We keep getting asked for a big hanging metal bell for front doors, porches and gardens. People want the soft, hollow voice of an old herd bell rather than a bright ding. It should sound whichever way it's swung by hand, and someone standing under it should be able to reach up and sound it without swinging the whole thing. No set note: we tune each one by ear, so leave us a way to do that on the finished bell.

It has to hang on any hook or peg up to 25 mm thick, with no fittings, and be comfortable to carry in one hand. Keep it under 200 mm across so it clears a door frame, and no more than 550 mm from the top of the peg to the lowest point, because porch beams are low. It should weigh less than 2 kg. Children will tug at it, so anything they can grab from below must take a steady 110 N straight down without bending or letting go. It lives outdoors, in damp and some rain, and there should be no sharp edges where hands go.

We'd make about 600 a year. We're a small smith's workshop with a kiln. Press tools are out at that number, and most shaping and fitting is done by hand, so work with that.

The designer's answer:

**What limits the size**

The voice wants a large, open shell with a fairly thin wall, struck by something soft. The brief caps the width at 200 mm, the drop from the peg at 550 mm and the mass at 2 kg. I need to know which cap bites first.

I start with a slightly barrelled shell, 164 mm across and 208 mm from crown to mouth, in 1.5 mm steel. The wall of the body is about 2π × 78 × 191 × 1.5 = 140 cm³, or 1.1 kg, and a domed top adds 0.3 kg. Scaled up to the full 200 mm, the same shell weighs 1.4 × (200/164)² = 2.1 kg. So mass decides, and I stay at 164 mm. Sheet of 2 mm would put the shell at about 1.9 kg and leave too little for the rest.

Casting is the obvious other way to make a bell. With a 3 mm wall in bronze, this shell is about 360 cm³ × 8.8 = 3.2 kg, so it is out. Sheet steel it is: soft DC01, which can be hammered, with a coat of brass and copper fused on in the kiln against the weather.

**Two pieces of sheet, and a seam that must not buzz**

Spinning the whole shell from one disc would mean a very deep draw, with a mouth narrower than the belly. I split it instead. A shallow cap, 152 mm across and 40 mm high, is easy to spin over a chuck. The body is cut flat, rolled to a tube as wide as its widest part, and shaped by hand over a stake.

The body then has one lengthwise seam. A loose seam rattles and kills the note, so it has to be filled with braze. It must also survive shaping, because the top edge is drawn in by about 14%. A plain lap could slide before it is brazed, and again in the kiln, where its braze remelts. So I notch one edge into nine tongues about 21 mm wide, which lie outside and inside the plain edge in turn. The outer ones widen toward their tips at 15° a side and key into the plain edge. Both edges are thinned to half over the 8 mm lap, so the wall stays flush, with 0.1 mm gaps for the braze. The seam is torch-brazed first, and only then is the tube shaped.

At the top, the body's edge follows the slope of the cap's skirt for 8 mm, with a small bead just below. The cap's rim is turned under, and the bead is beaten out into it. The rim reaches 0.7 mm under the bead all round, so the joint holds before firing. The lap gives about 2π × 72 × 8 = 3,600 mm² of braze.

The lip bends inward and its edge is curled to a 3 mm radius. Fingers and striker both meet a round, and the lip, at 141 mm across, is the first thing the striker reaches. For tuning, a shallow dent is beaten in across the front, centred 28 mm above the mouth. It is about 3 mm deep and runs out at the sides. The smith can work it by ear on the finished bell.

**One strap for both loads**

The shell hangs from above and the clapper hangs inside. An eye riveted on top and a separate staple below would put two sets of joints in the crown. I use one 2 mm steel strap instead. It forms an upright ring 46 mm across outside, passes through two slots in the crown, and closes into a smaller loop underneath. The clapper's pull then goes straight up the strap. If the braze at the crown let go, the closed loop would still catch the cap.

The strap is 16 mm wide where the rope bears and 12 mm at the feet, which cover the ends of the slots. With the bell's own weight, a 110 N pull puts 125 N on it. Taken as a closed ring pulled across its diameter, the moment is PR/π = 125 × 22/3.14 = 875 N mm. That is 82 MPa at the top, and the same moment at the feet would give 109 MPa. The kiln anneals the strap, so I allow about 140 MPa. The tails are only 9 mm wide, but they pass the crown 9.4 mm off the axis, where half the pull takes 62.5 × 9.4 = 588 N mm off the moment. Even if the crown's braze let go, that leaves 875 − 588 = 287 N mm, or 287/(9 × 2²/6) = 48 MPa. The strap is not a true ring, so the tails still need a pull test. Below the crown the two tails lie one on the other for about 17 mm, 6 mm wide, and are brazed face to face.

**A striker that swings every way**

A steel striker rings bright, and one as thick as a hand would like to hold weighs 0.7 kg. Rosewood gives the hollow knock, stands the blows and weighs about 70 g. The clapper is a hand-cut stick 224 mm long, from 18 mm at the top to 28 mm at the tip. It stands 65 mm out of the mouth, which is enough to take hold of.

A plain pin would let it swing in one plane only, and a cord would chafe. I hang it on a hoop of 3 mm wire. The stick turns on the hoop's two prongs one way, and the hoop rocks on the strap's loop the other way, like two chain links. The lip stops it at 21.9° and 17.6°.

At 110 N each leg carries 55 N. The load sits in the middle of the prong's bearing, 10 mm inside the outer bend, so that bend sees 550 N mm on a section modulus of 2.65 mm³, or 208 MPa against 235 if the wire were straight. The tight curve raises that to about 270 MPa at the inner face, so the skin yields there. The wire yields fully only at about 1,060 N mm, nearly twice the load's moment, so a pinch of some 30 N at the end of a 38 mm leg closes it round the wood. A broken clapper can be changed the same way.

**Hanging it**

A forged hook on top would be hard on the hand. A loop of bought 7 mm three-strand polyester rope goes over any peg. It passes twice through the ring, and a coil of about four turns binds it. The top turn runs down under the coil, so the bell's weight draws the coil tight. The ends are stitched with polyester thread so that they stay put when the rope is slack. The free loop is about 100 mm long inside, room for the fingers or a 25 mm peg.

**Order of work**

Wood and rope cannot go in the kiln, and the strap's tails must be closed while a hammer can still get under the crown. That fixes the order:

1. Roll, seam and shape the body. Spin the cap, turn its rim under and mill its slots.
2. Push the strap through the cap and hammer its tails round a bar.
3. Put the body's top edge into the cap and beat it out into the rim.
4. Pack the cap's joints with brass spelter and borax, coat and fire, then buff and tune.
5. Hook in the open hoop, slip the clapper on one prong and pinch the other in.
6. Tie the rope, haul it tight, stitch and trim.

**Check against the brief**

- Width under 200 mm: met, 164 mm.
- Peg to lowest point, 550 mm at most: met, about 470 mm.
- Under 2 kg: met, about 1.6 kg (shell 1.44, the rest 0.12, before the coat).
- Sounds any way it is swung, and from below: met, with the swings and the 65 mm of stick given above. The two swings differ a little.
- 110 N straight down: to be tested. With the pull in line with the rope, the strap holds by the sums above. The hoop yields at the skin of its bends, so it must be pulled too, and needs thicker wire if it stays bent. The cap's crown, taken as a flat plate, sees about 3 × 125/(2π × 1.5²) × (1.3 × ln(75/10) + 1) = 96 MPa, against the same 140. A pull on one side of the lip tilts the bell and bends the strap more, and the knot's grip can't be calculated; both need a pull test.
- Any peg to 25 mm, and one-handed carrying: met, with 100 mm of free loop and 1.6 kg to lift.
- Tuning on the finished bell: met, by the dent.
- Voice: to be tested by ear. Any gap left in a joint will buzz.
- Outdoors: to be tested. The coat protects the shell, and zinc the hoop; oil for the wood isn't in the model yet. Nor are drain holes in the curled lip, which forms a gutter about 3 mm deep inside and would hold water. A cotton rope would hold water and go first, and drop the bell on whoever stands under it, so the rope and its thread are polyester, which doesn't rot. It is slicker than cotton, so the knot's pull test has to be done with it.
- No sharp edges: met where hands go, with the lip curled and the clapper's ends rounded; each bell is still checked by hand. The strap's edges are drawn square, and must be rounded before release, or the rope that slides on them will chafe through.
- 600 a year without press tools: to be tested. No press tools are needed, but there is much hand work, whose time I have not worked out.

The step I trust least is shaping the body after its seam is brazed. The seam's edges are only half the wall thick, so a first sample has to prove it.

Please don't sell any bells until strap, hoop and knot have passed their pull tests.

design.py (build123d, millimetres) builds the pieces and their assembly, and ends with product, the parts list, where each made piece names the folder of its shop programs. Its other words: bodies: what moves as one, the first standing still; joins: how the copies of a body hold; joints: a tree, each at 0 in the pose drawn; stops: copies that meet at the end of a range; order: each copy with the way it comes from, and how far; show: about six seconds of the product at work; stands: false if it is held, hung or bolted down; mounted: what a wall, door or bench holds; set: formed after fitting; slack: loose by nature, but captive; in_place: wound, tied or threaded where it sits; carries: the load of its use; yearly: how many are made in a year; spec: the ratings, loads, sizes and flows of such a product; turn: leaves its place by turning.

FILE: design.py
"""Hanging sheet-iron bell with a wooden clapper and a rope loop."""
from math import atan2, cos, degrees, radians, sin, sqrt, tan

from build123d import *


SHEET = 1.5  # cap and body
BRAZE_GAP = 0.1

# A course lists straight lengths and arcs (radius, degrees); an arc to the left is positive.
# Cap, outside, from the axis to the rim
CROWN, DOME, KNEE, SKIRT = 20, (75, -24), (40, -38), 13
RIM = (4, -73)  # it turns under, and the body hangs on it

# Body, outside, from the top edge to the lip
LAP = 8  # under the cap's skirt, and along the side seam at the back
LOCK = [(RIM[0] - SHEET, RIM[1]), (SHEET, 87)]  # a bead, beaten out into the cap's rim, and the neck under it
SHOULDER, BELLY, WAIST, LIP = (8, -34), (620, -8), 60, (22, -45)
CURL = (3, -170)  # the lip's edge is rolled in, so that clapper and fingers meet a round

# Side seam: one edge is notched into cramps, which lie outside and inside the plain edge in turn
CRAMPS, NOTCH_W = 9, 1.5  # the plain edge weaves through the notches
DOVETAIL = 15  # degrees: the outer cramps widen toward their tips, and key into the plain edge

# Tuning dent, beaten in across the front; it is a flatter curve than the wall, and so runs out at the sides
DENT_DOWN, DENT_DEPTH, DENT_FLATTER, DENT_TURN = 151, 3.5, 6, 15
DENT_R, DENT_ABOVE, DENT_BELOW, DENT_BLEND = 8, 12, 22, 10  # the flanks in degrees

# Ring: one strap gives the eye above the crown and the clapper's loop below it
STRAP = 2
RING_R, RING_ARC = 23, 147  # outside, and degrees each way from the top
RING_W, FOOT_W, TAPER_TO = 16, 12, 3  # widest at the top, it narrows down to this height
NECK_FLAT, NECK_R = 2, 1
TAIL_W, TIP_W = 9, 6  # the feet stand on the crown and cover the ends of the tails' slots
LOOP_R, LOOP_DROP = 10, 10  # the bar that both tails are hammered round, and its centre under the crown
TIP_PAST = 40  # degrees past the bottom: one tail lies on the other, and they braze face to face
SADDLE_R, SADDLE_RUN, SADDLE_DEPTH = 3.5, 6, 0.2  # the loop is hammered round where the hoop rides

# Hoop: a wire bail, whole where it hangs; its prongs end inside the clapper, and a pull draws them further in
WIRE, BOW_R = 3, 5.5  # all three bends, on the wire's centre line
LEG, SPLAY, PRONG_GAP = 35, 15, 2
HOOP_OPEN = 30  # degrees that one leg stands open until the clapper is on

# Clapper
CLAPPER_L, CLAPPER_TOP_D = 224, 18
FLARE_L, FLARE_D, CLAPPER_TIP_D = 70, 24, 28
CLAPPER_EDGE_R = 3
HOLE_D, HOLE_DOWN, HOLE_MOUTH_D = 4.5, 16, 7

# Rope, heights from the top of the ring
ROPE_D, STRAND_R, ROPE_LAY, FRAY = 7, 2.3, 20, 1.3
BIGHT_R, BIGHT_Z = 11.5, 2  # the strap's edges bed into the bights
COIL_R, COIL_Z, COIL_TURNS = 11, 19, 3.75
COIL_FROM, COIL_TO = 0.03, 0.99  # of its length; before and after, the rope bends into the core
CORE_R, CORE_PARTS, CORE_TURN, SQUEEZE = 4.8, 5, -70, 0.8  # both ends and three legs lie hard under all the turns
HAND_LOOP_R, HAND_LOOP_FROM, HAND_LOOP_TO = 9, 60, 144
FIRST_END = (8, -9, 58), (7, -7, 54)
LAST_END = (-7, -7, 57), (-8, -9, 61)

# Degrees each way
SWING = 12  # the bell under the rope, in gentle ringing
STRIKE, SWAY = 21.9, 17.6  # the clapper to the lip: on the hoop's prongs, and with the hoop across the loop


def course(start, way, steps):
    """A smooth line of straights and arcs."""
    with BuildLine() as line:
        at, way = Vector(start), Vector(way)
        for step in steps:
            edge = JernArc(at, way, *step) if isinstance(step, tuple) else Line(at, at + way * step)
            at, way = edge @ 1, edge % 1
    return line.wire()


def band(line, thickness):
    """The section of a sheet that lies to the right of a line."""
    return Face(Wire([edge.trim(0, 1) for edge in line.offset_2d(thickness, side=Side.RIGHT).edges()]))


def tail(r):
    """A tail's course from under the crown: bent out, so that the cap rests on it, then round the loop at this outer
    radius. And its length when straight."""
    reach = sqrt(NECK_X ** 2 + LOOP_DROP ** 2 - (r + NECK_R) ** 2)
    out = degrees(atan2(LOOP_DROP, NECK_X) - atan2(reach, r + NECK_R))
    wrap = out + 90 + TIP_PAST
    return [(NECK_R, out), reach, (r, -wrap)], (NECK_R + STRAP / 2) * radians(out) + reach + (r - STRAP / 2) * radians(wrap)


# Worked out
NECK_X = (RING_R + NECK_R) * sin(radians(RING_ARC)) + NECK_FLAT * cos(radians(RING_ARC))
RING_H = RING_R - (RING_R + NECK_R) * cos(radians(RING_ARC)) + NECK_FLAT * sin(radians(RING_ARC))
SLOT_X, SLOT_W, SLOT_L = NECK_X - NECK_R - STRAP / 2, STRAP + 2 * BRAZE_GAP, TAIL_W + STRAP
TAILS = tail(LOOP_R + STRAP), tail(LOOP_R + 2 * STRAP)
CRAMP_FLARE = LAP * tan(radians(DOVETAIL))
LOOP_DEPTH = SHEET + LOOP_DROP + LOOP_R
PRONG = LEG * sin(radians(SPLAY)) - PRONG_GAP / 2
HOLE_Z = CLAPPER_L - HOLE_DOWN
HOLE_L = CLAPPER_TOP_D + (FLARE_D - CLAPPER_TOP_D) * HOLE_DOWN / (CLAPPER_L - FLARE_L)
PRONG_Z = HOLE_Z + (HOLE_D - WIRE) / 2
BOW_Z = PRONG_Z + BOW_R + LEG * cos(radians(SPLAY))
CROWN_Z = BOW_Z + BOW_R - WIRE / 2 + SADDLE_DEPTH + LOOP_DEPTH

CAP_LINE = course((0, 0), (1, 0), [CROWN, DOME, KNEE, SKIRT, RIM])
SKIRT_LINE = CAP_LINE.edges().filter_by(GeomType.LINE).sort_by(Axis.Y)[0]
SKIRT_WAY = SKIRT_LINE % 1
BODY_TOP = SKIRT_LINE @ 1 + SKIRT_WAY.rotate(Axis.Z, -90) * SHEET - SKIRT_WAY * LAP
BODY_LINE = course((BODY_TOP.X, 0), SKIRT_WAY, [LAP, *LOCK, SHOULDER, BELLY, WAIST, LIP, CURL])
BODY_R = BODY_LINE.bounding_box().max.X


def make_cap():
    """Origin on top of the crown."""
    with BuildPart() as cap:
        with BuildSketch(Plane.XZ):
            add(band(CAP_LINE, SHEET))
        revolve(axis=Axis.Z)
        with BuildSketch():  # slots for the ring's tails
            with GridLocations(2 * SLOT_X, 0, 2, 1):
                SlotOverall(SLOT_L, SLOT_W, rotation=90)
        extrude(amount=-SHEET, mode=Mode.SUBTRACT)
    return cap.part


def dent(inward):
    """What the tuning dent takes out of a round wall that lies so far in from the body's outside."""
    floor = Vector(BODY_R + DENT_FLATTER - DENT_DEPTH - inward, -DENT_DOWN)
    above, below = (floor + Vector(0, WAIST).rotate(Axis.Z, angle) for angle in (-DENT_ABOVE, DENT_BELOW - 180))
    with BuildPart() as hollow:
        with BuildSketch(Plane.XZ) as vee:
            Polygon(floor, below, above, align=None)
            fillet(vee.vertices().sort_by(Axis.X)[0], DENT_R + inward)
        revolve(axis=Axis.Z)
    return Rot(Z=DENT_TURN + 90) * Pos(X=DENT_FLATTER) * hollow.part


def seam(side):
    """The seam's line on the wall's outside (1) or inside (-1): round the cramps that lie there, and along the plain
    edge between them."""
    corners = [(side * LAP / 2, LAP)]
    for i in range(1, CRAMPS):
        z, way = (BODY_LINE @ (i / CRAMPS)).Y, (-1) ** i
        corners += [(end * LAP / 2, z + way * (end * CRAMP_FLARE - side * NOTCH_W) / 2) for end in (-side * way, side * way)]
    return Wire.make_polygon([*corners, (corners[-1][0], -BODY_LINE.length)], close=False)


def make_body():
    """Origin on the axis, level with the top edge."""
    with BuildPart() as body:
        with BuildSketch(Plane.XZ):
            add(band(BODY_LINE, SHEET))
        revolve(axis=Axis.Z)
        add(dent(SHEET) & Pos(Z=-DENT_DOWN) * Cylinder(BODY_R - SHEET / 2, WAIST, mode=Mode.PRIVATE))
        add(dent(0), mode=Mode.SUBTRACT)
        fillet(body.edges().filter_by(GeomType.BSPLINE), DENT_BLEND)
        skin = band(BODY_LINE, SHEET / 2)  # the seam's two edges are thinned to half, cramped together and brazed
        for half, side in ((skin, 1), (band(BODY_LINE, SHEET) - skin, -1)):
            gap = extrude(Plane.XZ * band(seam(side), BRAZE_GAP), BODY_R + SHEET, dir=(0, 1, 0), mode=Mode.PRIVATE)
            add(gap & revolve(Plane.XZ * half, Axis.Z, mode=Mode.PRIVATE), mode=Mode.SUBTRACT)
    return body.part


def make_ring(closed=True):
    """Origin on top of the crown. The tails are straight until they are through the cap."""
    eye = [(RING_R, -RING_ARC), NECK_FLAT, (NECK_R, RING_ARC - 90), SHEET]
    inner, outer = (band(course((0, RING_H), (1, 0), eye + (bent if closed else [length])), STRAP) for bent, length in TAILS)
    widths = [(RING_W, RING_H), (FOOT_W, TAPER_TO), (FOOT_W, 0), (TAIL_W, 0), (TAIL_W, LOOP_R - LOOP_DEPTH),
              (TIP_W, -LOOP_DEPTH), (TIP_W, -2 * RING_H)]
    with BuildPart() as ring:
        with BuildSketch(Plane.XZ):
            add([inner, outer.mirror(Plane.YZ)])
        extrude(amount=RING_W / 2, both=True)
        with BuildSketch(Plane.YZ):  # the strap narrows to its feet, and the tails to their tips
            Polygon(*((-w / 2, z) for w, z in widths), *((w / 2, z) for w, z in widths[::-1]), align=None)
        extrude(amount=RING_R, both=True, mode=Mode.INTERSECT)
        if closed:
            with Locations(Plane.YZ * Pos(0, -LOOP_DEPTH - SADDLE_DEPTH - SADDLE_R)):
                Torus(SADDLE_R + SADDLE_RUN, SADDLE_RUN, mode=Mode.SUBTRACT)
    return ring.part


def hoop_course(opened):
    """From one prong's tip over the bow to the other's."""
    corner = (BOW_R, 90 + SPLAY)
    return [PRONG, corner, LEG, (BOW_R, 180 - 2 * SPLAY - opened), LEG + BOW_R * radians(opened), corner, PRONG]


def make_hoop(opened=0):
    """Origin at the bow's centre."""
    line = Plane.YZ * course((PRONG_GAP / 2, PRONG_Z - BOW_Z), (1, 0), hoop_course(opened))
    with BuildPart() as hoop:
        with BuildSketch(line ^ 0):
            Circle(WIRE / 2)
        sweep(path=line)
    return hoop.part


def make_clapper():
    """Origin at the top end."""
    with BuildPart() as clapper:
        with BuildSketch(Plane.XZ) as side:
            Polygon((0, 0), (0, -CLAPPER_L), (CLAPPER_TIP_D / 2, -CLAPPER_L), (FLARE_D / 2, FLARE_L - CLAPPER_L),
                    (CLAPPER_TOP_D / 2, 0), align=None)
            rims = side.vertices().filter_by_position(Axis.X, 1, CLAPPER_TIP_D).sort_by(Axis.Y)
            fillet([rims[0], rims[-1]], CLAPPER_EDGE_R)
        revolve(axis=Axis.Z)
        with Locations(*(Pos(Z=-HOLE_DOWN) * mouth.offset(HOLE_L / 2).location for mouth in (Plane.XZ, Plane.ZX))):
            CounterSinkHole(HOLE_D / 2, HOLE_MOUTH_D / 2, counter_sink_angle=90)
    return clapper.part


def rope_line():
    """One length. The first end goes down under all the turns, and the coil winds up over it; the top turn goes down
    under them too, so that the bell's weight draws the coil tight. Then round the strap, up to the hand loop, round the
    strap again, and up under the turns to the last end."""
    side, low, high = ROPE_D / 2, COIL_Z + ROPE_D, COIL_Z + ROPE_D * (COIL_TURNS - 0.7)
    b, h = BIGHT_R, HAND_LOOP_R
    front, right, back_right, back_left, left = (p.position for p in PolarLocations(CORE_R, CORE_PARTS, CORE_TURN))
    top, foot = Vector(0, 0, high), Vector(0, 0, low)
    runs = [
        Line(*FIRST_END),
        Line(right + top, right + foot),
        Helix(ROPE_D, ROPE_D * COIL_TURNS, COIL_R, center=(0, 0, COIL_Z)).trim(COIL_FROM, COIL_TO),
        Line(front + top, front + foot),
        ThreePointArc((side, -b, BIGHT_Z), (side, 0, BIGHT_Z - b), (side, b, BIGHT_Z)),
        Line(back_right + foot, back_right + top),
        Line((h, 0, HAND_LOOP_FROM), (h, 0, HAND_LOOP_FROM + h)),
        ThreePointArc((h, 0, HAND_LOOP_TO), (0, 0, HAND_LOOP_TO + h), (-h, 0, HAND_LOOP_TO)),
        Line((-h, 0, HAND_LOOP_FROM + h), (-h, 0, HAND_LOOP_FROM)),
        Line(back_left + top, back_left + foot),
        ThreePointArc((-side, b, BIGHT_Z), (-side, 0, BIGHT_Z - b), (-side, -b, BIGHT_Z)),
        Line(left + foot, left + top),
        Line(*LAST_END),
    ]
    with BuildLine() as line:
        add(runs)
        for run, following in zip(runs, runs[1:]):
            Spline(run @ 1, following @ 0, tangents=[run % 1, following % 0])
    return line.wire()


def make_rope():
    """Three-strand polyester rope as tied, with frayed ends. Origin on top of the ring."""
    with BuildSketch() as strands:
        with PolarLocations(ROPE_D / 2 - STRAND_R, 3):
            Circle(STRAND_R)
    line, twist = rope_line(), 45  # degrees from one section to the next
    count = round(line.length / ROPE_LAY * 360 / twist)
    across, sections = Vector(0, 1, 0), []
    for i in range(count + 1):
        at, way = line @ (i / count), line % (i / count)
        across = (across - way * across.dot(way)).normalized()
        gripped = at.X ** 2 + at.Y ** 2 < (COIL_R - ROPE_D / 2) ** 2 and 0 < at.Z - COIL_Z < ROPE_D * COIL_TURNS
        size = SQUEEZE if gripped else 1 if 0 < i < count else FRAY
        sections.append(Plane(at, across, way) * strands.face().scale(size).rotate(Axis.Z, -twist * i))
    with BuildPart() as rope:
        loft(sections, clean=False)
    return rope.part


if __name__ == "__main__":
    assembly = Compound(children=[
        Location((0, 0, CROWN_Z + BODY_TOP.Y)) * make_body(),  # Body-1
        Location((0, 0, CROWN_Z)) * make_cap(),  # Cap-1
        Location((0, 0, CROWN_Z)) * make_ring(),  # Ring-1
        Location((0, 0, BOW_Z)) * make_hoop(),  # Hoop-1
        Location((0, 0, CLAPPER_L)) * make_clapper(),  # Clapper-1
        Location((0, 0, CROWN_Z + RING_H)) * make_rope(),  # Rope-1
    ])

FIRED = "#835c38 bronze"
RATED_N = 110
product = {
    "name": "Hanging sheet-iron bell",
    "yearly": 600,
    "pieces": {
        "Body": {"folder": "body", "material": "steel DC01", "finish": FIRED, "set": True},
        "Cap": {"folder": "cap", "material": "steel DC01", "finish": FIRED},
        "Ring": {"folder": "ring", "material": "steel DC01", "finish": FIRED, "set": True},
        "Hoop": {"folder": "hoop", "material": "mild steel S235", "finish": "zinc steel", "set": True},
        "Clapper": {"folder": "clapper", "material": "rosewood", "finish": "#86592f wood"},
        # Cut long to haul on; both ends are then stitched to the legs under the turns with polyester thread, and trimmed
        "Rope": {"bought": "three-strand polyester rope 7 x 1100", "material": "polyester rope", "finish": "#ddd5ca polyester", "grams": 30},
    },
    "bodies": {"rope": ["Rope-1"], "shell": ["Body-1", "Cap-1", "Ring-1"], "hoop": ["Hoop-1"], "clapper": ["Clapper-1"]},
    # The body's cramped seam is torch-brazed before the body is shaped. The cap's lap is hammered tight; lap and slots
    # are packed with 12 g of brass spelter and borax, which runs as the coat is fired
    "joins": [["Cap-1", "Body-1", "braze"], ["Ring-1", "Cap-1", "braze"]],
    "joints": [
        # The rope bends and twists, and the ring slides in its bights
        {"name": "swing", "type": "ball", "on": "rope", "moves": "shell", "slack": True,
         "at": [0, 0, CROWN_Z + RING_H - STRAP], "axis": [0, 1, 0]},
        # Like a chain link, the hoop rocks both ways on the loop; it is given the way that the prongs lack
        {"name": "sway", "type": "hinge", "on": "shell", "moves": "hoop", "slack": True,
         "at": [0, 0, BOW_Z], "axis": [1, 0, 0], "range": [-SWAY, SWAY]},
        {"name": "strike", "type": "hinge", "on": "hoop", "moves": "clapper", "slack": True,
         "at": [0, 0, PRONG_Z], "axis": [0, 1, 0], "range": [-STRIKE, STRIKE]},
    ],
    "stops": [{"joint": joint, "at": way * angle, "between": ["Clapper-1", "Body-1"]}
              for joint, angle in (("strike", STRIKE), ("sway", SWAY)) for way in (-1, 1)],
    "order": [
        {"group": "shell", "steps": [  # fired mouth down in its clay jacket, and tuned, before the wood and the rope go on
            {"put": ["Cap-1"]},
            {"put": ["Ring-1"], "from": [0, 0, 1], "travel": 50},  # closed while a hammer can reach under the crown
            {"put": ["Body-1"], "from": [0, 0, -1], "travel": 30},  # its top edge is then beaten out into the cap's rim
        ]},
        {"put": ["@shell"]},
        # The open hoop is hooked through the loop by hand, and the clapper is slipped on its upright leg's prong
        {"put": ["Hoop-1"], "turn": {"at": [0, 0, BOW_Z], "axis": [1, 0, 0], "angle": -60},
         "path": [[0, 44, 5], [0, 8, -8], [0, 0, -210]]},
        {"put": ["Clapper-1"], "path": [[0, -9, 0], [0, 0, -200]]},  # then the open leg is pinched shut
        {"put": ["Rope-1"], "in_place": "tied"},
    ],
    "show": [
        *({"move": {"swing.turn": way * SWING, "strike": -way * STRIKE}, "seconds": 0.6} for way in (1, -1) * 3),
        {"move": {"swing.turn": 0, "strike": 0}, "seconds": 0.5},
        *({"move": {"sway": way * SWAY}, "seconds": 0.5} for way in (1, -1, 1, 0)),
    ],
    "stands": False,
    "mounted": ["Rope-1"],  # a hand or a hook holds only the hand loop
    "carries": [{"on": ["Body-1"], "newtons": RATED_N}],
    "spec": {"size": [165, 165, None], "grams": 1500,
             "loads": [{"on": "Clapper-1", "newtons": RATED_N, "way": [0, 0, -1], "at": [0, 0, 0]}]},
}
